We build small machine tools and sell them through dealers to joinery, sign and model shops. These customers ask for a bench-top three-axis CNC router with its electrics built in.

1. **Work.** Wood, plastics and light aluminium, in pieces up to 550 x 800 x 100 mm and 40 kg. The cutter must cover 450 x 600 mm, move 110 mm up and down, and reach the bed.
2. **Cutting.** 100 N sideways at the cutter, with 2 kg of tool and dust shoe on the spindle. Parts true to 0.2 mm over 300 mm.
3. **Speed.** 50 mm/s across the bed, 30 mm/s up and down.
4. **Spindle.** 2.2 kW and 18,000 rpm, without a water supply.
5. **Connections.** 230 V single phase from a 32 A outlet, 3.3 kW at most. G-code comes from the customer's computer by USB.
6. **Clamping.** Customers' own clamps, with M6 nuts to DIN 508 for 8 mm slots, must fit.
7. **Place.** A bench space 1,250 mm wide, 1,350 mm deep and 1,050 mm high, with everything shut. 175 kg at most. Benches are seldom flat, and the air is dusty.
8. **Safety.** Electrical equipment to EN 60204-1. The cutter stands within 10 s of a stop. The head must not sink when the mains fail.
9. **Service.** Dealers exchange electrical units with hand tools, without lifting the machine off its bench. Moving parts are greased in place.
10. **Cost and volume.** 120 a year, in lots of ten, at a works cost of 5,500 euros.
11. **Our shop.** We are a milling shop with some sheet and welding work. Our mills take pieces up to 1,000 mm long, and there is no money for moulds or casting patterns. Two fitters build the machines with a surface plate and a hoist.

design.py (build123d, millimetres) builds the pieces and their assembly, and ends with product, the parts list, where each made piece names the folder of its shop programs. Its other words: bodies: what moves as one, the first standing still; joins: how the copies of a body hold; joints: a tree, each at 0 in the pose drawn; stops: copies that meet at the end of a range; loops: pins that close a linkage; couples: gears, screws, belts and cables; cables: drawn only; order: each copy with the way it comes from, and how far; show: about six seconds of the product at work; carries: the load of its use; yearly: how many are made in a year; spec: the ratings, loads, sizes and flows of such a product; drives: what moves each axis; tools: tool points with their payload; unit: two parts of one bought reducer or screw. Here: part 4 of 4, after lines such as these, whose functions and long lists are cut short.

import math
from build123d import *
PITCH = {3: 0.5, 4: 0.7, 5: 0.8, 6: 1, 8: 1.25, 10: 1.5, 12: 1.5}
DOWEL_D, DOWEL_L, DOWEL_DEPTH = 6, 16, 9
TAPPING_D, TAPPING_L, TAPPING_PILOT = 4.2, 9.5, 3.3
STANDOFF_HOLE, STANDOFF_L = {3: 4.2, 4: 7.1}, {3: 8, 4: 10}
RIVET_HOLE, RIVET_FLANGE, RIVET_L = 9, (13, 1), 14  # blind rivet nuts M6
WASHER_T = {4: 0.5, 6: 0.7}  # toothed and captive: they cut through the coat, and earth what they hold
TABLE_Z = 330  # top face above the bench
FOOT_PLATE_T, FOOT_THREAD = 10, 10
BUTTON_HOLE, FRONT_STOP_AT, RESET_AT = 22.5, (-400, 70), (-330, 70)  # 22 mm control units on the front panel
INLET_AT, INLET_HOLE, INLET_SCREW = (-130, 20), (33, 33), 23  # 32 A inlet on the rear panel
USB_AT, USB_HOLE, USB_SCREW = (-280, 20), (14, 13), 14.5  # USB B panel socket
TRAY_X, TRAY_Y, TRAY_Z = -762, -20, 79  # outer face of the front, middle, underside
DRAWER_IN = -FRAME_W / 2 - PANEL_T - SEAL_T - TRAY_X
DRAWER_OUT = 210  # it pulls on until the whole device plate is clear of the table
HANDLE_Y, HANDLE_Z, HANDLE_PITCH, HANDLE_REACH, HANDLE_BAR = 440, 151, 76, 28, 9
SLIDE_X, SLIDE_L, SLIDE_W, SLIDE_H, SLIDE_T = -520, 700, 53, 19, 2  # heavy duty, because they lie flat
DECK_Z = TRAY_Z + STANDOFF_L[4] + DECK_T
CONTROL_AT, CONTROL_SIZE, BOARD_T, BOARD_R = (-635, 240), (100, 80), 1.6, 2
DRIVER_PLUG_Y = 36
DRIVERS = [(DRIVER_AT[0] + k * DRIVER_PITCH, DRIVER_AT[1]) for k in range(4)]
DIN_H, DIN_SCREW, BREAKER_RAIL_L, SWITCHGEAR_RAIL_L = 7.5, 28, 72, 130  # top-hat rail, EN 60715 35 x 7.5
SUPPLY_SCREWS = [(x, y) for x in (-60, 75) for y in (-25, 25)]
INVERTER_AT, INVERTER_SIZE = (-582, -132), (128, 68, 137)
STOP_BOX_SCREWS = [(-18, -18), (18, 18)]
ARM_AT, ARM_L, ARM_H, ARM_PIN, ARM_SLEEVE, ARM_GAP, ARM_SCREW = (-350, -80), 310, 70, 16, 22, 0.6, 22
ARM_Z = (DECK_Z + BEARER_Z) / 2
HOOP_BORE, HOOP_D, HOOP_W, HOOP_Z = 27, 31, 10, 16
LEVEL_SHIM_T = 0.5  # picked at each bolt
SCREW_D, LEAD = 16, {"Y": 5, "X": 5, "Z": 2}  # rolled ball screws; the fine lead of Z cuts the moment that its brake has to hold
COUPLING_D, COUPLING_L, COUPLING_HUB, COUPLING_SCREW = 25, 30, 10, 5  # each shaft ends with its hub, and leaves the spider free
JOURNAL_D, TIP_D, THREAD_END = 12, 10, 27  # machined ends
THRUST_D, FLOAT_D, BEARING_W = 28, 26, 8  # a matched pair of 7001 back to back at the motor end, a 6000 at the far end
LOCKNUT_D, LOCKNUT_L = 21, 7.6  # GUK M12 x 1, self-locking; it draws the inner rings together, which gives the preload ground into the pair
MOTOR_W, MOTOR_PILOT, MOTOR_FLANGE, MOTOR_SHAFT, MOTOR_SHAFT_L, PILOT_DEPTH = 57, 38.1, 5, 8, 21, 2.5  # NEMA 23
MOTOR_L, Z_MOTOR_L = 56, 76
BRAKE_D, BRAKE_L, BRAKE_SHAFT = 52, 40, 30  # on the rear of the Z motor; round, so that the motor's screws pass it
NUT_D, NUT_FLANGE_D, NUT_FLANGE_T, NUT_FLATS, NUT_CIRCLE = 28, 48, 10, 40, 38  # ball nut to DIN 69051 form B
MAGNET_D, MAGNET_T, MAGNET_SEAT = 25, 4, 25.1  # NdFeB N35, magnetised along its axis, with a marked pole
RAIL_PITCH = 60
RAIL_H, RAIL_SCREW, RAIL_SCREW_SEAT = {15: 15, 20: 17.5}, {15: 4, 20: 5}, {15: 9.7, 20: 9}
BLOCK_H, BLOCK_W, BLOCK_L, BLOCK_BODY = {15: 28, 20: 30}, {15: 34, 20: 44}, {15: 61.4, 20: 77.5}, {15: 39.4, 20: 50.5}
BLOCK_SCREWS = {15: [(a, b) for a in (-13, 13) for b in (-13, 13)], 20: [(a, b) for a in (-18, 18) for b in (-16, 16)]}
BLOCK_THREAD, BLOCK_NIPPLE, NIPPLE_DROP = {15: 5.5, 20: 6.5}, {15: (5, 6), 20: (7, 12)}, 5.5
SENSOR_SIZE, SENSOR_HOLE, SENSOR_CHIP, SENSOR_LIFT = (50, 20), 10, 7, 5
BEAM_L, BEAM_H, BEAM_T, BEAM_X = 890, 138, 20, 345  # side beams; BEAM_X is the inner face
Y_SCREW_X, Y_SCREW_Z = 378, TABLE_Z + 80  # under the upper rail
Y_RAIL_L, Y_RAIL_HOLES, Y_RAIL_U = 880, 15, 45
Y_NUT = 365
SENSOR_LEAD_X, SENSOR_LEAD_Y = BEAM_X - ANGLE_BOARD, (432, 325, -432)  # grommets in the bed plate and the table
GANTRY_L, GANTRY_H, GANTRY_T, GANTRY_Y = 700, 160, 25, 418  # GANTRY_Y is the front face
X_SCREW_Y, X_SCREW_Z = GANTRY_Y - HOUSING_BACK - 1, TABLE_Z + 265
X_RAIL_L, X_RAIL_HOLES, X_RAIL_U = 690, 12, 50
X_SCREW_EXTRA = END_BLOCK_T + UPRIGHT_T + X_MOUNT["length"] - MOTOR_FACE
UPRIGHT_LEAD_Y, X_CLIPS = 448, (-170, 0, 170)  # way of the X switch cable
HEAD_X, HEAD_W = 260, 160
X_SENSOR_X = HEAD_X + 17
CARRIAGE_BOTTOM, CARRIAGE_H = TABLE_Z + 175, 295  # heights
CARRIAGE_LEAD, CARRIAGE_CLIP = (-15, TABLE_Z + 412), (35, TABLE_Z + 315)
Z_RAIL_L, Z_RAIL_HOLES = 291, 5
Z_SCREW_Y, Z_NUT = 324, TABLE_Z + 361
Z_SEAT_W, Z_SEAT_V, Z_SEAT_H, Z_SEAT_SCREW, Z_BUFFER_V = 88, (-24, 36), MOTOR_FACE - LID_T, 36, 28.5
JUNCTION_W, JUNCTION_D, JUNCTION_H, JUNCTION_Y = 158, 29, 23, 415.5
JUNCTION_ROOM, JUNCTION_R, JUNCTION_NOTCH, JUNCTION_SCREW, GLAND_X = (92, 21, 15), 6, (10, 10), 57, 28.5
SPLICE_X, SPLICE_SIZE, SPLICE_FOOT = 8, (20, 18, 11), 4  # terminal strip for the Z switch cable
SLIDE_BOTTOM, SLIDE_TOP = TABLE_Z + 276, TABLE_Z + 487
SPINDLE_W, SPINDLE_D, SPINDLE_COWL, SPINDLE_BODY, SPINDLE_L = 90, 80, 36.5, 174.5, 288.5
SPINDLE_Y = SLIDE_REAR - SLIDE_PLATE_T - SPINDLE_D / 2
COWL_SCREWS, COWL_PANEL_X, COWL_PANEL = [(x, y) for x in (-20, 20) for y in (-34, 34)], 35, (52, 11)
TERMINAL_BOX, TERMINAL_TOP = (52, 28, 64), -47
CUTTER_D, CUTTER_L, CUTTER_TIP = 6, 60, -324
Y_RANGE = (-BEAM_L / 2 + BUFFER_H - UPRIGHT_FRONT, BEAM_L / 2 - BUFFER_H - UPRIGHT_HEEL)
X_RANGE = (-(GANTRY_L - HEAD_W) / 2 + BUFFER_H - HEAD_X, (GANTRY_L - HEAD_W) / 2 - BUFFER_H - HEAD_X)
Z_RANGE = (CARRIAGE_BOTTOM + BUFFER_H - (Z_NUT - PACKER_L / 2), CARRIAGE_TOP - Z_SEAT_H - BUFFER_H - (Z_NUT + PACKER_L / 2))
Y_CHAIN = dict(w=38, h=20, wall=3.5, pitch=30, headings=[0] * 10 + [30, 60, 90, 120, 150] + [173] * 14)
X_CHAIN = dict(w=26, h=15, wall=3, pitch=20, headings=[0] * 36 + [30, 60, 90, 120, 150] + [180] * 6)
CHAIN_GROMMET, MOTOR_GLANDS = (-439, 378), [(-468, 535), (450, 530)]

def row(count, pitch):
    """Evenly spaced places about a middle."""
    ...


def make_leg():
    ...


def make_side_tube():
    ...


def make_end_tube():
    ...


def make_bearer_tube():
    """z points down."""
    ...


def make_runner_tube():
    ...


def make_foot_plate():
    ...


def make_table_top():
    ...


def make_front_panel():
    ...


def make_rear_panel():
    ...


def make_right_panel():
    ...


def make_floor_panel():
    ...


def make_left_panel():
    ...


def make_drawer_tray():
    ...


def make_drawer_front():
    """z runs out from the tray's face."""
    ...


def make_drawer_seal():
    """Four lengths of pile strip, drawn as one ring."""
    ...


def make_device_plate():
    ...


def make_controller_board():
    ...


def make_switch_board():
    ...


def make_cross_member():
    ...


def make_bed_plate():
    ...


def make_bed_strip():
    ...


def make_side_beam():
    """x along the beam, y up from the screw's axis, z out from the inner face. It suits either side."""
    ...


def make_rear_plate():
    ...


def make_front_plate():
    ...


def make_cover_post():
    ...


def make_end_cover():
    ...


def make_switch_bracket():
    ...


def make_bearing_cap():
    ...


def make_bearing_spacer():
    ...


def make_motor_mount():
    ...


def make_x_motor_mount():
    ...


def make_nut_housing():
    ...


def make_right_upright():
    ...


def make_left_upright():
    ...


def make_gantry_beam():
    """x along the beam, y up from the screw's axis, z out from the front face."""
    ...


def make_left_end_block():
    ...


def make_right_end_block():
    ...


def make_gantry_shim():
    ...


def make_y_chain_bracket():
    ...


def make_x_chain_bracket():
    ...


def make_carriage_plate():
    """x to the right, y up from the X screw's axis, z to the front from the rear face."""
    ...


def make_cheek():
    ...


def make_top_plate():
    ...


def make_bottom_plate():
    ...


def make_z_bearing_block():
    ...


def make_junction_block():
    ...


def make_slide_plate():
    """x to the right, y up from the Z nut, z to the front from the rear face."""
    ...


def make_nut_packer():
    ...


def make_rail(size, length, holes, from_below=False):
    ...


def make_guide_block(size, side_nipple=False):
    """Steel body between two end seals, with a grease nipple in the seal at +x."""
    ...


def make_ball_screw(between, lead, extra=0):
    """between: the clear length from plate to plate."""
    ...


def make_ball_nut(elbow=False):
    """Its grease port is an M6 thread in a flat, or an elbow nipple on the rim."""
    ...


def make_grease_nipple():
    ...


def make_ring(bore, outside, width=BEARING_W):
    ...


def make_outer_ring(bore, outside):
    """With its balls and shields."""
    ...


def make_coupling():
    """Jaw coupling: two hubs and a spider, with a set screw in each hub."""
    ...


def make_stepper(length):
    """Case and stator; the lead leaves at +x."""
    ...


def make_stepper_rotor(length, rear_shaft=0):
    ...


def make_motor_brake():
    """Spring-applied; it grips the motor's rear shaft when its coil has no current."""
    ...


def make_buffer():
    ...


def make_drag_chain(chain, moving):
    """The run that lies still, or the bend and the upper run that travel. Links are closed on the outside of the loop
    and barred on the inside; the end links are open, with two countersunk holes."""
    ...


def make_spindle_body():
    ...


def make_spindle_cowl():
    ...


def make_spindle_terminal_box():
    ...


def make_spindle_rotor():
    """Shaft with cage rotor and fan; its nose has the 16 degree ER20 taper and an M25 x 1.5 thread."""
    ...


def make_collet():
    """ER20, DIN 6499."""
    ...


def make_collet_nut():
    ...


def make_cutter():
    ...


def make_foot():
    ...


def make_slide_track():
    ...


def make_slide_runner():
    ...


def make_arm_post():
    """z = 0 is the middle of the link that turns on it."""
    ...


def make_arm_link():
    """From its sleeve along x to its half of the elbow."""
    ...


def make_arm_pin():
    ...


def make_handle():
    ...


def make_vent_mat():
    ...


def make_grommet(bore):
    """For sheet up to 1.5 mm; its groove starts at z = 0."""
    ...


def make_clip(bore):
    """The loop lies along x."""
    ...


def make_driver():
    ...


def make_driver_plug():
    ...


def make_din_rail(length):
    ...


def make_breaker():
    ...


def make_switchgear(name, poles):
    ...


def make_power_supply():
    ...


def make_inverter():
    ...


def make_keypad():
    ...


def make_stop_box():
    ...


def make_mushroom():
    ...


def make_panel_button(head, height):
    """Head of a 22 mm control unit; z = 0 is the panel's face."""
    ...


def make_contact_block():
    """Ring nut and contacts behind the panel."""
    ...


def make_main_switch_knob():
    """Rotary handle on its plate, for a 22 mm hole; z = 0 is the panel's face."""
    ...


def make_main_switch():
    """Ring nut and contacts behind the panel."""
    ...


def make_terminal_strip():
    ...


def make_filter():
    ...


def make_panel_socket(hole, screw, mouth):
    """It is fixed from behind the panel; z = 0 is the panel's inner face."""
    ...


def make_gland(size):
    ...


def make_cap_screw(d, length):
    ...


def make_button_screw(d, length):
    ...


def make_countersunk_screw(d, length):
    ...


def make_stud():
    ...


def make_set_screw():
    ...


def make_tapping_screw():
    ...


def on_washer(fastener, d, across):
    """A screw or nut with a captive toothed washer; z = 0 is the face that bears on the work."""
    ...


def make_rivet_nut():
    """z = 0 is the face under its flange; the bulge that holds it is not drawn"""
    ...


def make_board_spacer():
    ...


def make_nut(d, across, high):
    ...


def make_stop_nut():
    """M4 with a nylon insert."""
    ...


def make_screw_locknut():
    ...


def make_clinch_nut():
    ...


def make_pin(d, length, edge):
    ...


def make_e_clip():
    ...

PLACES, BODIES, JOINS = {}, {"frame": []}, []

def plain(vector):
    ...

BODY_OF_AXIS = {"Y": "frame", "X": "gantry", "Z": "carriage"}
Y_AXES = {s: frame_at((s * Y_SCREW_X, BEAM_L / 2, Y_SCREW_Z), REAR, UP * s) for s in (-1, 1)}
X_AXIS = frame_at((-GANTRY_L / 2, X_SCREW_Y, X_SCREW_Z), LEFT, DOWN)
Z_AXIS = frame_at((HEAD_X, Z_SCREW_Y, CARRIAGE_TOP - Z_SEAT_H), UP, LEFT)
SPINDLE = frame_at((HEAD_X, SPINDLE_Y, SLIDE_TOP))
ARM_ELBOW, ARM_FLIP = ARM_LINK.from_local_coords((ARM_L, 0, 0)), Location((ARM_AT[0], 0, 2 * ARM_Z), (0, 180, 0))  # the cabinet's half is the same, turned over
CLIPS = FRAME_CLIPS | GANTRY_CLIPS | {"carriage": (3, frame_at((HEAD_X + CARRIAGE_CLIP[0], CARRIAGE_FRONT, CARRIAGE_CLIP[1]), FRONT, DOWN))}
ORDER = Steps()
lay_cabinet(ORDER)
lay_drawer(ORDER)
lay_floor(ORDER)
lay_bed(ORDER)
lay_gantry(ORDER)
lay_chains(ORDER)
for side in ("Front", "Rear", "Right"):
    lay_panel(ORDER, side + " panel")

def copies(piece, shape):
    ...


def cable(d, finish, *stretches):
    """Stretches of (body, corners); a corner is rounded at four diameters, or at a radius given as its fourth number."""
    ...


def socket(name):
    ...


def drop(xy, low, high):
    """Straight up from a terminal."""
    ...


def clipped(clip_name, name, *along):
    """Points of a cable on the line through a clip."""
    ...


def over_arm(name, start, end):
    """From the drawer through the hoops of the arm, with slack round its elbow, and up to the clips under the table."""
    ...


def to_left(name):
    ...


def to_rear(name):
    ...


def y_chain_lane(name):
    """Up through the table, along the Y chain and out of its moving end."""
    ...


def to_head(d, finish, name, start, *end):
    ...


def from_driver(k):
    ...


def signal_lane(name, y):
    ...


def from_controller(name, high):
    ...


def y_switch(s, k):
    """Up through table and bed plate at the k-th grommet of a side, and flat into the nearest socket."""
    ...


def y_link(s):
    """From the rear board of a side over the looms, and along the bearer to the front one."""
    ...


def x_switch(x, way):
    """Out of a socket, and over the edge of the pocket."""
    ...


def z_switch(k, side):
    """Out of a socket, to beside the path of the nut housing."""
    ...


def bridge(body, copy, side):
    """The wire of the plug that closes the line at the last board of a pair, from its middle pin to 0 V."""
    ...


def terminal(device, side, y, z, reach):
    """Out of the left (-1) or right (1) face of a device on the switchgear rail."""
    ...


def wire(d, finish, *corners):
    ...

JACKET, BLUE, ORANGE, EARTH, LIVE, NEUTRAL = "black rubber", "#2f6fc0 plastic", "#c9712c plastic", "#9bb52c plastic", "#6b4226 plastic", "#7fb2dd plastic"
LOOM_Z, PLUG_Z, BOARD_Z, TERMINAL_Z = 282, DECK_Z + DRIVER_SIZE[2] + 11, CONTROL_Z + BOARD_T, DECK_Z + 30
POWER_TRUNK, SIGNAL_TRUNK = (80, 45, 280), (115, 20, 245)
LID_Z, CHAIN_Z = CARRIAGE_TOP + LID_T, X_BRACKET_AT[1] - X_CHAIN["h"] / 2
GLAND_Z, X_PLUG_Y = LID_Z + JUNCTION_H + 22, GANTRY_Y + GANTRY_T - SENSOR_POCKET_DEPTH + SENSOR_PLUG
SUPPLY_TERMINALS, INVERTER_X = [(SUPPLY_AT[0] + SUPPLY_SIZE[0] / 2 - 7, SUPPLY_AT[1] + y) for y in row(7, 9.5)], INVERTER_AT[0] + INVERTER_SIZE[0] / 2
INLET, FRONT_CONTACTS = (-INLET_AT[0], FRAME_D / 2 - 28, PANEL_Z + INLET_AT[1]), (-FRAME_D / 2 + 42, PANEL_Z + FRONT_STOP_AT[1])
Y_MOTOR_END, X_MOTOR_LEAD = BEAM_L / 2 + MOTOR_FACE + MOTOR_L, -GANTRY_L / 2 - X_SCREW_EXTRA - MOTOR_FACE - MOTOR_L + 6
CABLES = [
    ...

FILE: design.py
    wire(4, JACKET, *from_controller("stop", 126)[:3], *terminal("Safety relay", -1, 7, 136, 40)[::-1]),
    cable(6, JACKET, *over_arm("stop", terminal("Safety relay", -1, 0, 156, 22) + signal_lane("stop", 90),
                               [(SIGNAL_TRUNK[0], 80, SIGNAL_TRUNK[2]), *clipped("left side", "stop", -80), *clipped("left front", "stop", 50),
                                (FRONT_STOP_AT[0] - 5, -495, FRONT_CONTACTS[1]), (FRONT_STOP_AT[0] - 5, *FRONT_CONTACTS)])),
    cable(4, JACKET, ("frame", [(FRONT_STOP_AT[0] + 5, *FRONT_CONTACTS), *[(x, -522, FRONT_CONTACTS[1]) for x in (FRONT_STOP_AT[0] + 5, RESET_AT[0])], (RESET_AT[0], *FRONT_CONTACTS)])),
    # Controller
    wire(3, ORANGE, *drop(socket("supply"), BOARD_Z, 134), (-528, 240, 134), *terminal("Control supply", -1, 4, 126, 53)[::-1]),
    wire(4, JACKET, (*socket("inverter"), BOARD_Z + 4), (-706, 227, BOARD_Z + 4), (-706, 200, 86), (-684, 180, 86), (-684, -60, 86), (-722, -90, 88),
         (-700, -150, 141, 40), (INVERTER_AT[0] - INVERTER_SIZE[0] / 2, -152, 141)),
    cable(4, JACKET, *over_arm("usb", [(*socket("usb"), BOARD_Z + 4), (-530, CONTROL_AT[1], BOARD_Z + 4), *signal_lane("usb", 215)],
                               [*to_rear("usb"), (-USB_AT[0], 485, INLET[2]), (-USB_AT[0], *INLET[1:])])),
    *[wire(3, BLUE, *drop(socket(name), BOARD_Z, PLUG_Z + 14), *drop((x, y + DRIVER_PLUG_Y), PLUG_Z + 14, PLUG_Z)) for name, (x, y) in zip(("Y left", "Y right", "X", "Z"), DRIVERS)],
    # 36 V
    *[wire(3.5, ORANGE, *drop(SUPPLY_TERMINALS[k], DECK_Z + 22, PLUG_Z + 14), (-552 + 4 * k, -10 + 4 * k, PLUG_Z + 14), (-552 + 4 * k, 120 - 4 * k, PLUG_Z + 14), (x - 4, 120 - 4 * k, PLUG_Z + 14),
           *drop((x - 7, y - DRIVER_PLUG_Y - 1), PLUG_Z + 14, PLUG_Z)) for k, (x, y) in enumerate(DRIVERS)],
    # Motors
    cable(9, JACKET, *over_arm("Y left", from_driver(0), [*to_left("Y left"), (-490, 330, LOOM_Z + 3), *drop(MOTOR_GLANDS[0], LOOM_Z + 3, TABLE_Z + 50), (-446, 601, TABLE_Z + 70, 40),
                                                          (-392, 601, Y_SCREW_Z, 40), (-392, Y_MOTOR_END, Y_SCREW_Z)])),
    cable(6, JACKET, *over_arm("Y right", from_driver(1), [*to_rear("Y right"), *clipped("rear right", "Y right", -150, 90), *drop(MOTOR_GLANDS[1], LOOM_Z, TABLE_Z + 40),
                                                           *[(x, Y_MOTOR_END - 6, Y_SCREW_Z) for x in (MOTOR_GLANDS[1][0], Y_SCREW_X + MOTOR_W / 2 + 4)]])),
    cable(5, JACKET, *over_arm("X", from_driver(2), to_left("X") + y_chain_lane("X")[0]),
          ("gantry", [*y_chain_lane("X")[1], (-451, 438, X_SCREW_Z + 40), (-484, 436, X_SCREW_Z + 52), *drop((X_MOTOR_LEAD, X_SCREW_Y), X_SCREW_Z + 50, X_SCREW_Z + MOTOR_W / 2 + 4)])),

    to_head(5, JACKET, "Z", from_driver(3),
            [(200, 424.5, CHAIN_Z), (130, 440, CHAIN_Z + 30, 60), (150, 448, LID_Z + 75, 60), (HEAD_X - GLAND_X - 15, 424, GLAND_Z + 45, 40), (HEAD_X - GLAND_X, JUNCTION_Y, GLAND_Z + 12),
             (HEAD_X - GLAND_X, JUNCTION_Y, LID_Z + 4, 15), (HEAD_X - GLAND_X, 380, LID_Z + 4, 15), (HEAD_X - GLAND_X, 380, LID_Z + 40), (HEAD_X, 380, LID_Z + 70, 15),
             (HEAD_X, Z_SCREW_Y + MOTOR_W / 2 + 4, LID_Z + 70)]),
    to_head(7, BLUE, "spindle", [(INVERTER_X, -145, 156), (-478, -145, 156), (-478, 0, 191), (-428, 0, ARM_Z + HOOP_Z)],
            [(205, 418, CHAIN_Z), (135, 385, CHAIN_Z + 20, 70), (142, 280, LID_Z + 10, 120)],
            [(232, 190, SLIDE_TOP + 40, 40), *drop((HEAD_X, SPINDLE_Y - SPINDLE_D / 2 - 16), SLIDE_TOP + 15, SLIDE_TOP + TERMINAL_TOP - 20),
             (HEAD_X, SPINDLE_Y - SPINDLE_D / 2, SLIDE_TOP + TERMINAL_TOP - 45)]),
    # Switch boards
    cable(3, JACKET, *over_arm("Y left home", from_controller("Y left home", 131), [*to_left("Y left home"), (-SENSOR_LEAD_X, SENSOR_LEAD_Y[0], LOOM_Z), *y_switch(-1, 0)])),
    cable(3, JACKET, *over_arm("Y right home", from_controller("Y right home", 139), [*to_rear("Y right home"), *clipped("rear right", "Y right home", -150, 20),
                                                                                      (SENSOR_LEAD_X, SENSOR_LEAD_Y[0], 296), *y_switch(1, 0)])),
    y_link(-1), y_link(1),
    cable(3, JACKET, *over_arm("X home", from_controller("X home", 147), to_left("X home") + y_chain_lane("X home")[0]),
          ("gantry", [*y_chain_lane("X home")[1], (-446, UPRIGHT_LEAD_Y, X_SCREW_Z), (-360, UPRIGHT_LEAD_Y, X_SCREW_Z), *x_switch(-X_SENSOR_X, -1)[::-1]])),
    cable(3, JACKET, ("gantry", [*x_switch(-X_SENSOR_X, 1), *clipped("gantry 1", "X link", -200, 200), *x_switch(X_SENSOR_X, -1)[::-1]])),
    to_head(5, JACKET, "Z home", from_controller("Z home", 155),
            [(195, 430.5, CHAIN_Z), (122, 445, CHAIN_Z + 35, 60), (160, 458, LID_Z + 95, 80), (HEAD_X + GLAND_X - 25, 428, GLAND_Z + 55, 60),
             (HEAD_X + GLAND_X, JUNCTION_Y, GLAND_Z + 15), (HEAD_X + GLAND_X, JUNCTION_Y, LID_Z + 9, 15), (HEAD_X + SPLICE_X + SPLICE_SIZE[0] / 2, JUNCTION_Y, LID_Z + 3)]),
    cable(3, JACKET, ("carriage", [(HEAD_X + SPLICE_X - SPLICE_SIZE[0] / 2, JUNCTION_Y - 4, LID_Z + 6), *drop((HEAD_X + CARRIAGE_LEAD[0], JUNCTION_Y - 4), LID_Z + 6, CARRIAGE_LEAD[1]),
                                   (HEAD_X + CARRIAGE_LEAD[0], 352, CARRIAGE_LEAD[1]), (HEAD_X - 42, 352, CARRIAGE_LEAD[1] - 8), *z_switch(1, -1)[::-1]])),
    cable(3, JACKET, ("carriage", [*z_switch(1, 1), *clipped("carriage", "Z link", -20, 20), *z_switch(0, 1)[::-1]])),
    bridge("frame", 1, 1), bridge("frame", 3, -1), bridge("gantry", 6, 1), bridge("carriage", 7, -1),
]


# ================================================================ What each piece is

def made(name, material, finish, **more):
    return {name: {"folder": name.lower().replace(" ", "_"), "material": material, "finish": finish, **more}}


def thread(d, start, end, male=False, pitch=None):
    return {"male": male, "d": d, "pitch": pitch or PITCH[d], "from": list(start), "to": list(end)}


def threads(d, points, z0, z1):
    return [thread(d, (x, y, z0), (x, y, z1)) for x, y in points]


def bought(name, what, finish, material, grams, tapped=None):
    return {name: {"bought": what, "finish": finish, "material": material, "grams": grams, **({"threads": tapped} if tapped else {})}}


BLACK, GREY, ANODISED, BRIGHT = "#232426 paint", "#999c9f paint", "#232426 anodised", "stainless steel"
PLATE, SHEET = "aluminium 6061-T6", "steel DC01"
MILLED = ["Side beam", "Rear plate", "Front plate", "Cover post", "End cover", "Motor mount", "X motor mount", "Nut housing", "Left upright", "Right upright", "Gantry beam", "Left end block",
          "Right end block", "Carriage plate", "Cheek", "Top plate", "Bottom plate", "Z bearing block", "Junction block", "Slide plate", "Nut packer", "Cross member"]
STANDARDS = {"Cap screw": "ISO4762", "Button screw": "ISO7380", "Nylon patch screw": "ISO7380", "Countersunk screw": "ISO10642", "Set screw": "ISO4026"}  # a locking patch is not in the standard's name
SPINDLE_NAME = "air-cooled spindle motor 2.2 kW 220 V 7.8 A 18000 rpm ER20"
Z_MOTOR_NAME = "stepper motor NEMA 23 57 x 76 mm, 1.8 deg, 1.85 N m, 2.8 A, with spring-applied brake 1 N m, coil for 36 V, on one lead"
DRIVER_NAME = "stepper driver 20 to 50 V DC, 4.2 A peak, with two keyed terminal plugs"
BEARING_NAME = "angular contact ball bearing 7001 12 x 28 x 8, sealed, one of a matched pair DB with light preload"
SLIDE_NAME = "heavy-duty ball-bearing drawer slide 53 x 700, for flat mounting, 30 kg a pair laid flat, with hold-in catch"
ARM_NAME = "folding cable management arm for a drawer slide, 2 x 310 mm, with posts and hoops"
SWITCH_NAME = "main switch, 2 poles, 230 V 32 A, lockable, for a 22 mm hole, with terminal covers"
STOP_BOX_NAME = "emergency stop button in a box, 2 NC 230 V 6 A"
INVERTER_NAME = "inverter 2.2 kW 230 V 10 A, 0 to 400 Hz, with fan and terminal cover"
PIECES = {}
for entry in [
    *[made(name, PLATE, ANODISED) for name in MILLED],
    *[made(name, "mild steel S235", GREY) for name in ("Leg", "Side tube", "End tube", "Bearer tube", "Runner tube", "Foot plate")],
    made("Table top", SHEET, GREY),
    *[made(name, "aluminium 5052-H32", "#8a4512 paint") for name in ("Drawer tray", "Drawer front")],
    *[made(name, SHEET, BLACK) for name in ("Device plate", "X chain bracket", "Y chain bracket")],
    made("Bed plate", "aluminium 5052-H32", BLACK),
    *[made(name, "aluminium 5052-H32", GREY) for name in ("Front panel", "Rear panel", "Right panel", "Left panel", "Floor panel")],
    made("Gantry shim", "stainless steel 304", BRIGHT),
    made("Bed strip", "aluminium 6063-T6", "aluminium"),
    made("Switch bracket", "aluminium 6063-T6", ANODISED),
    made("Bearing cap", "mild steel S235", "blackened steel"),
    made("Bearing spacer", "free-cutting steel 11SMnPb30", "blackened steel"),
    *[made(name, "FR4", "green plastic") for name in ("Controller board", "Switch board")],
    *[{name: {"bought": f"{STANDARDS[name.rpartition(' ')[0]]} {name.split()[-1]}", "finish": "zinc steel"}} for name in PLACES if name.rpartition(" ")[0] in STANDARDS],
    *[{name: {"bought": what}} for name, what in {
        "Tapping screw": "TAPPING 4.2x9.5", "Dowel pin": "ISO2338 6x16", "Clinch nut M4": "CLINCH M4", "Standoff M3": "STANDOFF M3x8", "Standoff M4": "STANDOFF M4x10",
        "Earth stud": "STUD M4x12", "Stop nut": "ISO10511 M4", "Foot nut": "ISO4035 M10", "Retaining clip": "DIN6799 8", "Magnet": "MAGNET 25x4",
        "Floating bearing inner ring": "BEARING 6000", "Floating bearing outer ring": "BEARING 6000"}.items()],
    {"Gland M12": {"bought": "GLAND M12", "finish": "chrome"}, "Gland M16": {"bought": "GLAND M16", "finish": "chrome"}, "Table gland": {"bought": "GLAND M16", "finish": "black plastic"}},
    bought("Gland nut", "lock nut M16 x 1.5 for a cable gland", "black plastic", "PA6", 1, [thread(16, (0, 0, 0), (0, 0, 5), pitch=1.5)]),
    bought("Screw locknut", "self-locking slotted nut GUK M12 x 1", "zinc steel", "steel", 11, [thread(12, (0, 0, 0), (0, 0, LOCKNUT_L), pitch=1)]),
    bought("Thrust bearing inner ring", BEARING_NAME, BRIGHT, "steel", 7),
    bought("Thrust bearing outer ring", BEARING_NAME, BRIGHT, "steel", 15),
    bought("Y rail", "profile rail HGR15T x 880", BRIGHT, "steel", 1300, threads(5, [(x, 0) for x in row(Y_RAIL_HOLES, RAIL_PITCH)], 0, 8)),
    bought("X rail", "profile rail HGR20R x 690", BRIGHT, "steel", 1530),
    bought("Z rail", "profile rail HGR15R x 291", BRIGHT, "steel", 420),
    *[bought(f"{axis} guide block", f"profile rail block HGH{n}CA{nipple}", BRIGHT, "steel", grams, threads(RAIL_SCREW[n], BLOCK_SCREWS[n], BLOCK_H[n], BLOCK_H[n] - BLOCK_THREAD[n]))
      for axis, n, nipple, grams in (("Y", 15, "", 180), ("X", 20, "", 300), ("Z", 15, ", greased from the side", 180))],
    *[bought(f"{n} ball {part}", f"ball screw SFU160{LEAD[n]} C7 16 x {LEAD[n]} x {length} with nut", BRIGHT, "steel", grams, tapped)
      for n, length, weight in (("Y", 941, 1290), ("X", 782, 1035), ("Z", 293, 400))
      for part, grams, tapped in (("screw", weight, [thread(12, (0, 0, 2 * BEARING_W + 2), (0, 0, THREAD_END), True, 1)]),
                                  ("nut", 190, n != "Z" and [thread(6, (0, NUT_FLATS / 2, NUT_FLANGE_T / 2), (0, NUT_FLATS / 2 - 7, NUT_FLANGE_T / 2))]))],
    bought("Grease nipple", "grease nipple DIN 71412 A M6", "zinc steel", "steel", 3, [thread(6, (0, 0, 0), (0, 0, -5), True)]),
    *[bought(f"Stepper {n}{part}", what, finish, "steel", grams)
      for n, what, case, rotor in ((MOTOR_L, "stepper motor NEMA 23 57 x 56 mm, 1.8 deg, 1.24 N m, 2.8 A", 490, 210), (Z_MOTOR_L, Z_MOTOR_NAME, 720, 330))
      for part, finish, grams in (("", BLACK, case), (" rotor", BRIGHT, rotor))],
    bought("Z motor brake", Z_MOTOR_NAME, BLACK, "steel", 400),
    bought("Coupling", "jaw coupling D25 L30, bores 8 and 10, 5 N m", "aluminium", "aluminium", 30,
           [thread(4, (0, COUPLING_D / 2, z), (0, r, z)) for z, r in ((COUPLING_SCREW, TIP_D / 2), (COUPLING_L - COUPLING_SCREW, MOTOR_SHAFT / 2))]),
    bought("Buffer", "rubber buffer 15 x 8 with M4 stud", "black rubber", "rubber", 4, [thread(4, (0, 0, 0), (0, 0, -8), True)]),
    *[bought(name + part, what, "#26272a plastic", "PA6", grams)
      for name, what, lying, loop in (("Y drag chain", "drag chain 15 x 30 R60, 31 links", 105, 195), ("X drag chain", "drag chain 10 x 20 R38, 49 links", 150, 50))
      for part, grams in (("", lying), (" loop", loop))],
    bought("Spindle body", SPINDLE_NAME, "aluminium", "aluminium", 4900, threads(4, COWL_SCREWS, -SPINDLE_COWL, -SPINDLE_COWL - 12)),
    bought("Spindle rotor", SPINDLE_NAME, BRIGHT, "steel", 1750, [thread(25, (0, 0, -SPINDLE_L), (0, 0, 15 - SPINDLE_L), True, 1.5)]),
    bought("Spindle cowl", SPINDLE_NAME, BLACK, "aluminium", 130),
    bought("Spindle terminal box", SPINDLE_NAME, BLACK, "aluminium", 120, [thread(16, (0, -16, 0), (0, -16, -8), pitch=1.5)]),
    bought("Collet", "ER20 clamping collet 6 mm, DIN 6499", BRIGHT, "steel", 40),
    bought("Collet nut", "ER20 A collet nut M25 x 1.5", "blackened steel", "steel", 60, [thread(25, (0, 0, 12), (0, 0, -1.5), pitch=1.5)]),
    bought("Cutter", "HSS router cutter 6 x 22 x 60", "steel", "steel", 11),
    bought("Levelling foot", "levelling foot 40 mm, M10", "black plastic", "steel", 55, [thread(10, (0, 0, 13), (0, 0, 45), True)]),
    bought("Slide track", SLIDE_NAME, "zinc steel", "steel", 1050),
    bought("Slide runner", SLIDE_NAME, "zinc steel", "steel", 800),
    *[bought(f"Cable arm {part}", ARM_NAME, "black plastic", "PA6", grams) for part, grams in (("post", 55), ("link", 120), ("pin", 18))],
    bought("Handle", "bow handle 76 mm", "black plastic", "PA6", 20, threads(4, [(s * HANDLE_PITCH / 2, 0) for s in (-1, 1)], 0, 12)),
    bought("Drawer seal", "self-adhesive pile strip 5 x 4, 2.6 m", "black plastic", "PA6", 20),
    bought("Vent mat", "filter mat 370 x 96 x 5 for coarse dust, with self-adhesive edge", "white plastic", "PA6", 7),
    bought("Grommet 5", "slit grommet 5 x 10", "black rubber", "rubber", 1),
    bought("Grommet 15", "slit grommet 15 x 22", "black rubber", "rubber", 2),
    *[bought(f"Cable clip {bore}", f"P-clip cable clamp {bore} mm", "black plastic", "PA6", round(0.2 + 0.04 * bore, 1)) for bore in sorted({bore for bore, _ in CLIPS.values()})],
    bought("Panel screw", "tapping screw 4.2 x 9.5 with captive toothed washer", "zinc steel", "steel", 1.4, [thread(TAPPING_D, (0, 0, 0), (0, 0, WASHER_T[4] - TAPPING_L), True, -1.4)]),
    bought("Deck screw", "button screw M4 x 10 with captive toothed washer", "zinc steel", "steel", 1.4, [thread(4, (0, 0, 0), (0, 0, WASHER_T[4] - 10), True)]),
    bought("Bed screw", "cap screw M6 x 35 with captive serrated washer", "zinc steel", "steel", 10, [thread(6, (0, 0, WASHER_T[6] - 11), (0, 0, WASHER_T[6] - 35), True)]),
    bought("Earth nut", "nut M4 with captive toothed washer", "zinc steel", "steel", 1, [thread(4, (0, 0, WASHER_T[4]), (0, 0, WASHER_T[4] + 3.2))]),
    bought("Rivet nut", "blind rivet nut M6, flat head, knurled", "zinc steel", "steel", 4, [thread(6, (0, 0, RIVET_FLANGE[1]), (0, 0, -RIVET_L))]),
    bought("Levelling shim", "shim ring DIN 988 7 x 13, picked from 0.1 to 1 mm", BRIGHT, "steel", 0.4),
    bought("Terminal strip", "screw terminal strip, 3 poles, 1.5 mm2", "white plastic", "PA6", 5),
    bought("Board spacer", "hexagon spacer M3 x 5, male and female", "brass", "brass", 1, [thread(3, (0, 0, 0), (0, 0, -5), True), thread(3, (0, 0, SENSOR_LIFT), (0, 0, 0.8))]),
    bought("Stepper driver", DRIVER_NAME, BLACK, "aluminium", 210),
    bought("Driver plug", DRIVER_NAME, "#7fb98a plastic", "PA6", 5),
    bought("Breaker rail", "top-hat rail 35 x 7.5 x 72", "zinc steel", "steel", 25),
    bought("Switchgear rail", "top-hat rail 35 x 7.5 x 130", "zinc steel", "steel", 45),
    bought("Main switch knob", SWITCH_NAME, "#b3202c plastic", "PC", 35, [thread(22, (0, 0, 0), (0, 0, -12), True, 1.5)]),
    bought("Main switch", SWITCH_NAME, "dark grey plastic", "PA6", 110, [thread(22, (0, 0, 0), (0, 0, -13), pitch=1.5)]),
    bought("Breaker", "circuit breaker, 2 poles, C25 230 V, with rail clip", "white plastic", "PA6", 220),
    bought("Contactor", "contactor 32 A, 3 poles and a mirror contact, coil 230 V, with rail clip", "light grey plastic", "PA6", 260),
    bought("Safety relay", "safety relay 230 V, two channels, 2 instant and 2 delayed contacts safely separated, with rail clip", "yellow plastic", "PC", 240),
    bought("Control supply", "power supply 230 V to 12 V 1.25 A, with rail clip", "dark grey plastic", "PC", 80),
    bought("Earth terminal", "earth terminal block, 8 clamps of 4 mm2, with rail clip", "yellow plastic", "PA6", 70),
    bought("Control fuse", "fuse terminal with fuse 5 x 20 T2A 250 V, with rail clip", "dark grey plastic", "PA6", 20),
    bought("Power supply", "power supply 230 V to 36 V 10 A 360 W, with fan and terminal cover", "#cfcfcb paint", "aluminium", 850, threads(4, SUPPLY_SCREWS, 0, 8)),
    bought("Inverter", INVERTER_NAME, "#36383b plastic", "PC", 1300),
    bought("Inverter keypad", INVERTER_NAME, "#77808a plastic", "PC", 25),
    bought("Stop box", STOP_BOX_NAME, "#d2d2ce plastic", "PC", 110, threads(4, STOP_BOX_SCREWS, 0, 10)),
    bought("Stop button", STOP_BOX_NAME, "#b3202c plastic", "PC", 15),
    bought("Front stop button", "emergency stop button head 22 mm, latching", "#b3202c plastic", "PC", 30, [thread(22, (0, 0, 0), (0, 0, -12), True, 1.5)]),
    bought("Reset button", "push button head 22 mm", "green plastic", "PC", 15, [thread(22, (0, 0, 0), (0, 0, -12), True, 1.5)]),
    bought("Contact block", "ring nut with contact block, 1 NO 2 NC, 230 V 6 A", "dark grey plastic", "PC", 30, [thread(22, (0, 0, 0), (0, 0, -13), pitch=1.5)]),
    bought("Mains filter", "mains filter 250 V 30 A, with finger-safe terminals", "zinc steel", "steel", 230),
    bought("Mains inlet", "locking mains inlet 250 V 32 A, with terminal cover", "black plastic", "PA6", 45, threads(3, [(s * INLET_SCREW, 0) for s in (-1, 1)], 0, -6)),
    bought("USB socket", "USB B panel socket with lead", "black plastic", "PVC", 15, threads(3, [(s * USB_SCREW, 0) for s in (-1, 1)], 0, -6)),
]:
    PIECES.update(entry)

# A stepper that holds 1.24 N m gives half of that at 600 rpm; through a screw of 5 mm lead and 90% that is 700 N, and 1,400 N at rest.
# On Z, 1.2 A gives 0.8 N m at rest and half of it at 900 rpm; through 2 mm and 82% that is 2,050 N and 1,000 N. Z is held by its motor until the spindle stands, and by its brake from then on.
# Without power, slide and payload turn its screw with 0.03 N m, against 0.04 N m of drag in seals and preloaded bearings, and 0.11 N m with the motor's detent.
SCREW_AXES = [("left Y screw", "Y", Y_AXES[-1], "Y ball screw-1", "Y ball nut-1"), ("right Y screw", "Y", Y_AXES[1], "Y ball screw-2", "Y ball nut-2"),
              ("X screw", "X", X_AXIS, "X ball screw-1", "X ball nut-1"), ("Z screw", "Z", Z_AXIS, "Z ball screw-1", "Z ball nut-1")]

if __name__ == "__main__":
    assembly = Compound(children=[
        *copies("Leg", make_leg()),  # Leg
        *copies("Side tube", make_side_tube()),  # Side tube
        *copies("Foot plate", make_foot_plate()),  # Foot plate
        *copies("End tube", make_end_tube()),  # End tube
        *copies("Runner tube", make_runner_tube()),  # Runner tube
        *copies("Bearer tube", make_bearer_tube()),  # Bearer tube
        *copies("Table top", make_table_top()),  # Table top
        *copies("Cross member", make_cross_member()),  # Cross member
        *copies("Bed plate", make_bed_plate()),  # Bed plate
        *copies("Bed strip", make_bed_strip()),  # Bed strip
        *copies("Side beam", make_side_beam()),  # Side beam
        *copies("Rear plate", make_rear_plate()),  # Rear plate
        *copies("Bearing cap", make_bearing_cap()),  # Bearing cap
        *copies("Nut housing", make_nut_housing()),  # Nut housing
        *copies("Bearing spacer", make_bearing_spacer()),  # Bearing spacer
        *copies("Front plate", make_front_plate()),  # Front plate
        *copies("Cover post", make_cover_post()),  # Cover post
        *copies("End cover", make_end_cover()),  # End cover
        *copies("Motor mount", make_motor_mount()),  # Motor mount
        *copies("X motor mount", make_x_motor_mount()),  # X motor mount
        *copies("Switch bracket", make_switch_bracket()),  # Switch bracket
        *copies("Switch board", make_switch_board()),  # Switch board
        *copies("Right upright", make_right_upright()),  # Right upright
        *copies("Gantry beam", make_gantry_beam()),  # Gantry beam
        *copies("Left end block", make_left_end_block()),  # Left end block
        *copies("Right end block", make_right_end_block()),  # Right end block
        *copies("Gantry shim", make_gantry_shim()),  # Gantry shim
        *copies("Carriage plate", make_carriage_plate()),  # Carriage plate
        *copies("Cheek", make_cheek()),  # Cheek
        *copies("Z bearing block", make_z_bearing_block()),  # Z bearing block
        *copies("Top plate", make_top_plate()),  # Top plate
        *copies("Bottom plate", make_bottom_plate()),  # Bottom plate
        *copies("Junction block", make_junction_block()),  # Junction block
        *copies("Nut packer", make_nut_packer()),  # Nut packer
        *copies("Slide plate", make_slide_plate()),  # Slide plate
        *copies("Left upright", make_left_upright()),  # Left upright
        *copies("Y chain bracket", make_y_chain_bracket()),  # Y chain bracket
        *copies("X chain bracket", make_x_chain_bracket()),  # X chain bracket
        *copies("Front panel", make_front_panel()),  # Front panel
        *copies("Rear panel", make_rear_panel()),  # Rear panel
        *copies("Right panel", make_right_panel()),  # Right panel
        *copies("Left panel", make_left_panel()),  # Left panel
        *copies("Drawer tray", make_drawer_tray()),  # Drawer tray
        *copies("Drawer front", make_drawer_front()),  # Drawer front
        *copies("Device plate", make_device_plate()),  # Device plate
        *copies("Controller board", make_controller_board()),  # Controller board
        *copies("Floor panel", make_floor_panel()),  # Floor panel
        *copies("Rivet nut", make_rivet_nut()),  # Rivet nut
        *copies("Levelling shim", make_ring(7, RIVET_FLANGE[0], LEVEL_SHIM_T)),  # Levelling shim
        *copies("Earth stud", make_stud()),  # Earth stud
        *copies("Grommet 15", make_grommet(15)),  # Grommet 15
        *copies("Grommet 5", make_grommet(5)),  # Grommet 5
        *copies("Table gland", make_gland(16)),  # Table gland
        *copies("Gland nut", make_nut(16, 22, 5)),  # Gland nut
        *copies("Earth nut", on_washer(make_nut(4, 7, 3.2), 4, 8)),  # Earth nut
        *copies("Cable clip 18", make_clip(18)),  # Cable clip 18
        *copies("Tapping screw", make_tapping_screw()),  # Tapping screw
        *copies("Cable clip 12", make_clip(12)),  # Cable clip 12
        *copies("Cable clip 3", make_clip(3)),  # Cable clip 3
        *copies("Panel screw", on_washer(make_tapping_screw(), TAPPING_D, 8)),  # Panel screw
        *copies("Deck screw", on_washer(make_button_screw(4, 10), 4, 8)),  # Deck screw
        *copies("Bed screw", on_washer(make_cap_screw(6, 35), 6, 10)),  # Bed screw
        *copies("Dowel pin", make_pin(DOWEL_D, DOWEL_L, 0.6)),  # Dowel pin
        *copies("Y rail", make_rail(15, Y_RAIL_L, Y_RAIL_HOLES, from_below=True)),  # Y rail
        *copies("Y guide block", make_guide_block(15)),  # Y guide block
        *copies("Thrust bearing inner ring", make_ring(JOURNAL_D, 17.1)),  # Thrust bearing inner ring
        *copies("Thrust bearing outer ring", make_outer_ring(17.16, THRUST_D)),  # Thrust bearing outer ring
        *copies("Buffer", make_buffer()),  # Buffer
        *copies("Y ball screw", make_ball_screw(BEAM_L, LEAD["Y"])),  # Y ball screw
        *copies("Y ball nut", make_ball_nut()),  # Y ball nut
        *copies("Grease nipple", make_grease_nipple()),  # Grease nipple
        *copies("Magnet", make_pin(MAGNET_D, MAGNET_T, 0.2)),  # Magnet
        *copies("Floating bearing inner ring", make_ring(TIP_D, 15.1)),  # Floating bearing inner ring
        *copies("Floating bearing outer ring", make_outer_ring(15.16, FLOAT_D)),  # Floating bearing outer ring
        *copies("Retaining clip", make_e_clip()),  # Retaining clip
        *copies("Screw locknut", make_screw_locknut()),  # Screw locknut
        *copies("Stepper 56", make_stepper(MOTOR_L)),  # Stepper 56
        *copies("Stepper 56 rotor", make_stepper_rotor(MOTOR_L)),  # Stepper 56 rotor
        *copies("Coupling", make_coupling()),  # Coupling
        *copies("Board spacer", make_board_spacer()),  # Board spacer
        *copies("X rail", make_rail(20, X_RAIL_L, X_RAIL_HOLES)),  # X rail
        *copies("X guide block", make_guide_block(20)),  # X guide block
        *copies("X ball screw", make_ball_screw(GANTRY_L, LEAD["X"], X_SCREW_EXTRA)),  # X ball screw
        *copies("X ball nut", make_ball_nut()),  # X ball nut
        *copies("Z rail", make_rail(15, Z_RAIL_L, Z_RAIL_HOLES)),  # Z rail
        *copies("Z guide block", make_guide_block(15, side_nipple=True)),  # Z guide block
        *copies("Z ball screw", make_ball_screw(CARRIAGE_H - Z_SEAT_H, LEAD["Z"])),  # Z ball screw
        *copies("Z ball nut", make_ball_nut(elbow=True)),  # Z ball nut
        *copies("Stepper 76", make_stepper(Z_MOTOR_L)),  # Stepper 76
        *copies("Stepper 76 rotor", make_stepper_rotor(Z_MOTOR_L, BRAKE_SHAFT)),  # Stepper 76 rotor
        *copies("Z motor brake", make_motor_brake()),  # Z motor brake
        *copies("Terminal strip", make_terminal_strip()),  # Terminal strip
        *copies("Gland M12", make_gland(12)),  # Gland M12
        *copies("Spindle body", make_spindle_body()),  # Spindle body
        *copies("Spindle rotor", make_spindle_rotor()),  # Spindle rotor
        *copies("Spindle cowl", make_spindle_cowl()),  # Spindle cowl
        *copies("Spindle terminal box", make_spindle_terminal_box()),  # Spindle terminal box
        *copies("Gland M16", make_gland(16)),  # Gland M16
        *copies("Collet", make_collet()),  # Collet
        *copies("Collet nut", make_collet_nut()),  # Collet nut
        *copies("Cutter", make_cutter()),  # Cutter
        *copies("Y drag chain", make_drag_chain(Y_CHAIN, moving=False)),  # Y drag chain
        *copies("Y drag chain loop", make_drag_chain(Y_CHAIN, moving=True)),  # Y drag chain loop
        *copies("Stop nut", make_stop_nut()),  # Stop nut
        *copies("X drag chain", make_drag_chain(X_CHAIN, moving=False)),  # X drag chain
        *copies("X drag chain loop", make_drag_chain(X_CHAIN, moving=True)),  # X drag chain loop
        *copies("Slide track", make_slide_track()),  # Slide track
        *copies("Slide runner", make_slide_runner()),  # Slide runner
        *copies("Cable arm post", make_arm_post()),  # Cable arm post
        *copies("Cable arm link", make_arm_link()),  # Cable arm link
        *copies("Cable arm pin", make_arm_pin()),  # Cable arm pin
        *copies("Front stop button", make_panel_button(40, 30)),  # Front stop button
        *copies("Contact block", make_contact_block()),  # Contact block
        *copies("Reset button", make_panel_button(24, 14)),  # Reset button
        *copies("Main switch knob", make_main_switch_knob()),  # Main switch knob
        *copies("Main switch", make_main_switch()),  # Main switch
        *copies("Mains inlet", make_panel_socket(INLET_HOLE, INLET_SCREW, (26, 26))),  # Mains inlet
        *copies("USB socket", make_panel_socket(USB_HOLE, USB_SCREW, (8.5, 8))),  # USB socket
        *copies("Standoff M4", make_ring(4, STANDOFF_HOLE[4], STANDOFF_L[4])),  # Standoff M4
        *copies("Clinch nut M4", make_clinch_nut()),  # Clinch nut M4
        *copies("Handle", make_handle()),  # Handle
        *copies("Drawer seal", make_drawer_seal()),  # Drawer seal
        *copies("Vent mat", make_vent_mat()),  # Vent mat
        *copies("Standoff M3", make_ring(3, STANDOFF_HOLE[3], STANDOFF_L[3])),  # Standoff M3
        *copies("Breaker rail", make_din_rail(BREAKER_RAIL_L)),  # Breaker rail
        *copies("Breaker", make_breaker()),  # Breaker
        *copies("Switchgear rail", make_din_rail(SWITCHGEAR_RAIL_L)),  # Switchgear rail
        *copies("Contactor", make_switchgear("Contactor", 4)),  # Contactor
        *copies("Safety relay", make_switchgear("Safety relay", 4)),  # Safety relay
        *copies("Control supply", make_switchgear("Control supply", 2)),  # Control supply
        *copies("Earth terminal", make_switchgear("Earth terminal", 4)),  # Earth terminal
        *copies("Control fuse", make_switchgear("Control fuse", 1)),  # Control fuse
        *copies("Driver plug", make_driver_plug()),  # Driver plug
        *copies("Stepper driver", make_driver()),  # Stepper driver
        *copies("Inverter", make_inverter()),  # Inverter
        *copies("Inverter keypad", make_keypad()),  # Inverter keypad
        *copies("Mains filter", make_filter()),  # Mains filter
        *copies("Power supply", make_power_supply()),  # Power supply
        *copies("Stop box", make_stop_box()),  # Stop box
        *copies("Stop button", make_mushroom()),  # Stop button
        *copies("Levelling foot", make_foot()),  # Levelling foot
        *copies("Foot nut", make_nut(FOOT_THREAD, 16, 5)),  # Foot nut
        *copies("Button screw M3x8", make_button_screw(3, 8)),  # Button screw M3x8
        *copies("Button screw M4x8", make_button_screw(4, 8)),  # Button screw M4x8
        *copies("Button screw M4x10", make_button_screw(4, 10)),  # Button screw M4x10
        *copies("Button screw M4x12", make_button_screw(4, 12)),  # Button screw M4x12
        *copies("Cap screw M3x5", make_cap_screw(3, 5)),  # Cap screw M3x5
        *copies("Cap screw M3x10", make_cap_screw(3, 10)),  # Cap screw M3x10
        *copies("Cap screw M4x16", make_cap_screw(4, 16)),  # Cap screw M4x16
        *copies("Cap screw M4x20", make_cap_screw(4, 20)),  # Cap screw M4x20
        *copies("Cap screw M4x35", make_cap_screw(4, 35)),  # Cap screw M4x35
        *copies("Cap screw M4x45", make_cap_screw(4, 45)),  # Cap screw M4x45
        *copies("Cap screw M5x16", make_cap_screw(5, 16)),  # Cap screw M5x16
        *copies("Cap screw M5x20", make_cap_screw(5, 20)),  # Cap screw M5x20
        *copies("Cap screw M5x25", make_cap_screw(5, 25)),  # Cap screw M5x25
        *copies("Cap screw M5x35", make_cap_screw(5, 35)),  # Cap screw M5x35
        *copies("Cap screw M5x50", make_cap_screw(5, 50)),  # Cap screw M5x50
        *copies("Cap screw M6x16", make_cap_screw(6, 16)),  # Cap screw M6x16
        *copies("Cap screw M6x20", make_cap_screw(6, 20)),  # Cap screw M6x20
        *copies("Cap screw M6x25", make_cap_screw(6, 25)),  # Cap screw M6x25
        *copies("Cap screw M6x30", make_cap_screw(6, 30)),  # Cap screw M6x30
        *copies("Cap screw M6x35", make_cap_screw(6, 35)),  # Cap screw M6x35
        *copies("Cap screw M6x40", make_cap_screw(6, 40)),  # Cap screw M6x40
        *copies("Cap screw M8x30", make_cap_screw(8, 30)),  # Cap screw M8x30
        *copies("Cap screw M8x50", make_cap_screw(8, 50)),  # Cap screw M8x50
        *copies("Countersunk screw M4x10", make_countersunk_screw(4, 10)),  # Countersunk screw M4x10
        *copies("Countersunk screw M4x12", make_countersunk_screw(4, 12)),  # Countersunk screw M4x12
        *copies("Nylon patch screw M4x6", make_button_screw(4, 6)),  # Nylon patch screw M4x6
        *copies("Nylon patch screw M4x10", make_button_screw(4, 10)),  # Nylon patch screw M4x10
        *copies("Set screw M4x6", make_set_screw()),  # Set screw M4x6
    ])

product = {
    "name": "Desktop CNC router with moving gantry",
    "yearly": 120,
    "pieces": PIECES,
    "bodies": BODIES,
    "joins": JOINS,
    "joints": [
        {"name": "Y", "type": "slide", "on": "frame", "moves": "gantry", "at": [0, Y_NUT, Y_SCREW_Z], "axis": [0, 1, 0], "range": Y_RANGE},
        {"name": "X", "type": "slide", "on": "gantry", "moves": "carriage", "at": [HEAD_X, X_SCREW_Y, X_SCREW_Z], "axis": [1, 0, 0], "range": X_RANGE},
        {"name": "Z", "type": "slide", "on": "carriage", "moves": "slide", "at": [HEAD_X, Z_SCREW_Y, Z_NUT], "axis": [0, 0, 1], "range": Z_RANGE},
        {"name": "spindle", "type": "hinge", "on": "slide", "moves": "spindle", "at": plain(SPINDLE.origin), "axis": [0, 0, -1]},
        *[{"name": rotor, "type": "hinge", "on": BODY_OF_AXIS[name], "moves": rotor, "at": plain(axis.origin), "axis": plain(axis.z_dir)} for rotor, name, axis, _, _ in SCREW_AXES],
        {"name": "drawer", "type": "slide", "on": "frame", "moves": "drawer", "at": [SLIDE_X, TRAY_Y, TRAY_Z], "axis": [1, 0, 0], "range": [-DRAWER_OUT, DRAWER_IN]},
        {"name": "cable arm", "type": "hinge", "on": "frame", "moves": "inner cable arm", "at": [0, ARM_AT[1], ARM_Z], "axis": [0, 0, 1]},
        {"name": "cable arm elbow", "type": "hinge", "on": "inner cable arm", "moves": "outer cable arm", "at": plain(ARM_ELBOW), "axis": [0, 0, 1]},
    ],
    "loops": [{"between": ["outer cable arm", "drawer"], "at": [*ARM_AT, ARM_Z], "axis": [0, 0, 1]}],
    "couples": [{"follows": rotor, "drive": name, "ratio": (360 if name == "X" else -360) / LEAD[name], "between": [screw, nut], "unit": True} for rotor, name, _, screw, nut in SCREW_AXES],
    "stops": [
        {"joint": "Y", "at": Y_RANGE[1], "between": ["Left upright-1", "Buffer-1"]}, {"joint": "Y", "at": Y_RANGE[0], "between": ["Left upright-1", "Buffer-2"]},
        {"joint": "X", "at": X_RANGE[0], "between": ["Carriage plate-1", "Buffer-5"]}, {"joint": "X", "at": X_RANGE[1], "between": ["Carriage plate-1", "Buffer-6"]},
        {"joint": "Z", "at": Z_RANGE[1], "between": ["Nut packer-1", "Buffer-7"]}, {"joint": "Z", "at": Z_RANGE[0], "between": ["Nut packer-1", "Buffer-8"]},
        *[{"joint": "drawer", "at": end, "between": ["Slide runner-1", "Slide track-1"]} for end in (-DRAWER_OUT, DRAWER_IN)],
    ],

    "drives": [
        {"joint": "Y", "by": ["Stepper 56-1", "Stepper 56 rotor-1"], "rated": 1400, "peak": 2800, "speed": 50},
        {"joint": "X", "by": ["Stepper 56-3", "Stepper 56 rotor-3"], "rated": 700, "peak": 1400, "speed": 50},
        {"joint": "Z", "by": ["Stepper 76-1", "Stepper 76 rotor-1"], "rated": 1000, "peak": 2050, "speed": 30},
        {"joint": "spindle", "by": ["Spindle body-1", "Spindle rotor-1"], "rated": 1.17, "peak": 1.75, "speed": 18000 * 6},
    ],
    "tools": [{"on": "Cutter-1", "at": [HEAD_X, SPINDLE_Y, SLIDE_TOP + CUTTER_TIP], "payload_kg": 2}],  # cutter and a dust shoe
    "cables": CABLES,
    "order": ORDER,
    "carries": [{"on": [f"Bed strip-{k}" for k in (2, 3, 4, 5)], "newtons": 400}],
    "show": [
        {"move": {"drawer": DRAWER_IN, "Y": -140, "X": -80}, "seconds": 1},
        {"move": {"Z": -115, "spindle": 1440}, "seconds": 0.8},
        {"move": {"X": -440, "spindle": 3600}, "seconds": 1, "steady": True},
        {"move": {"Y": -560, "spindle": 5760}, "seconds": 1, "steady": True},
        {"move": {"X": -80, "spindle": 7920}, "seconds": 1, "steady": True},
        {"move": {"Y": -140, "spindle": 10080}, "seconds": 1, "steady": True},
        {"move": {"Z": 0, "spindle": 11520}, "seconds": 0.7},
    ],
    "spec": {"grams": 156000, "volts": 230, "watts": 3300, "loads": [{"on": "Cutter-1", "newtons": 100, "way": [1, 0, 0]}]},
}
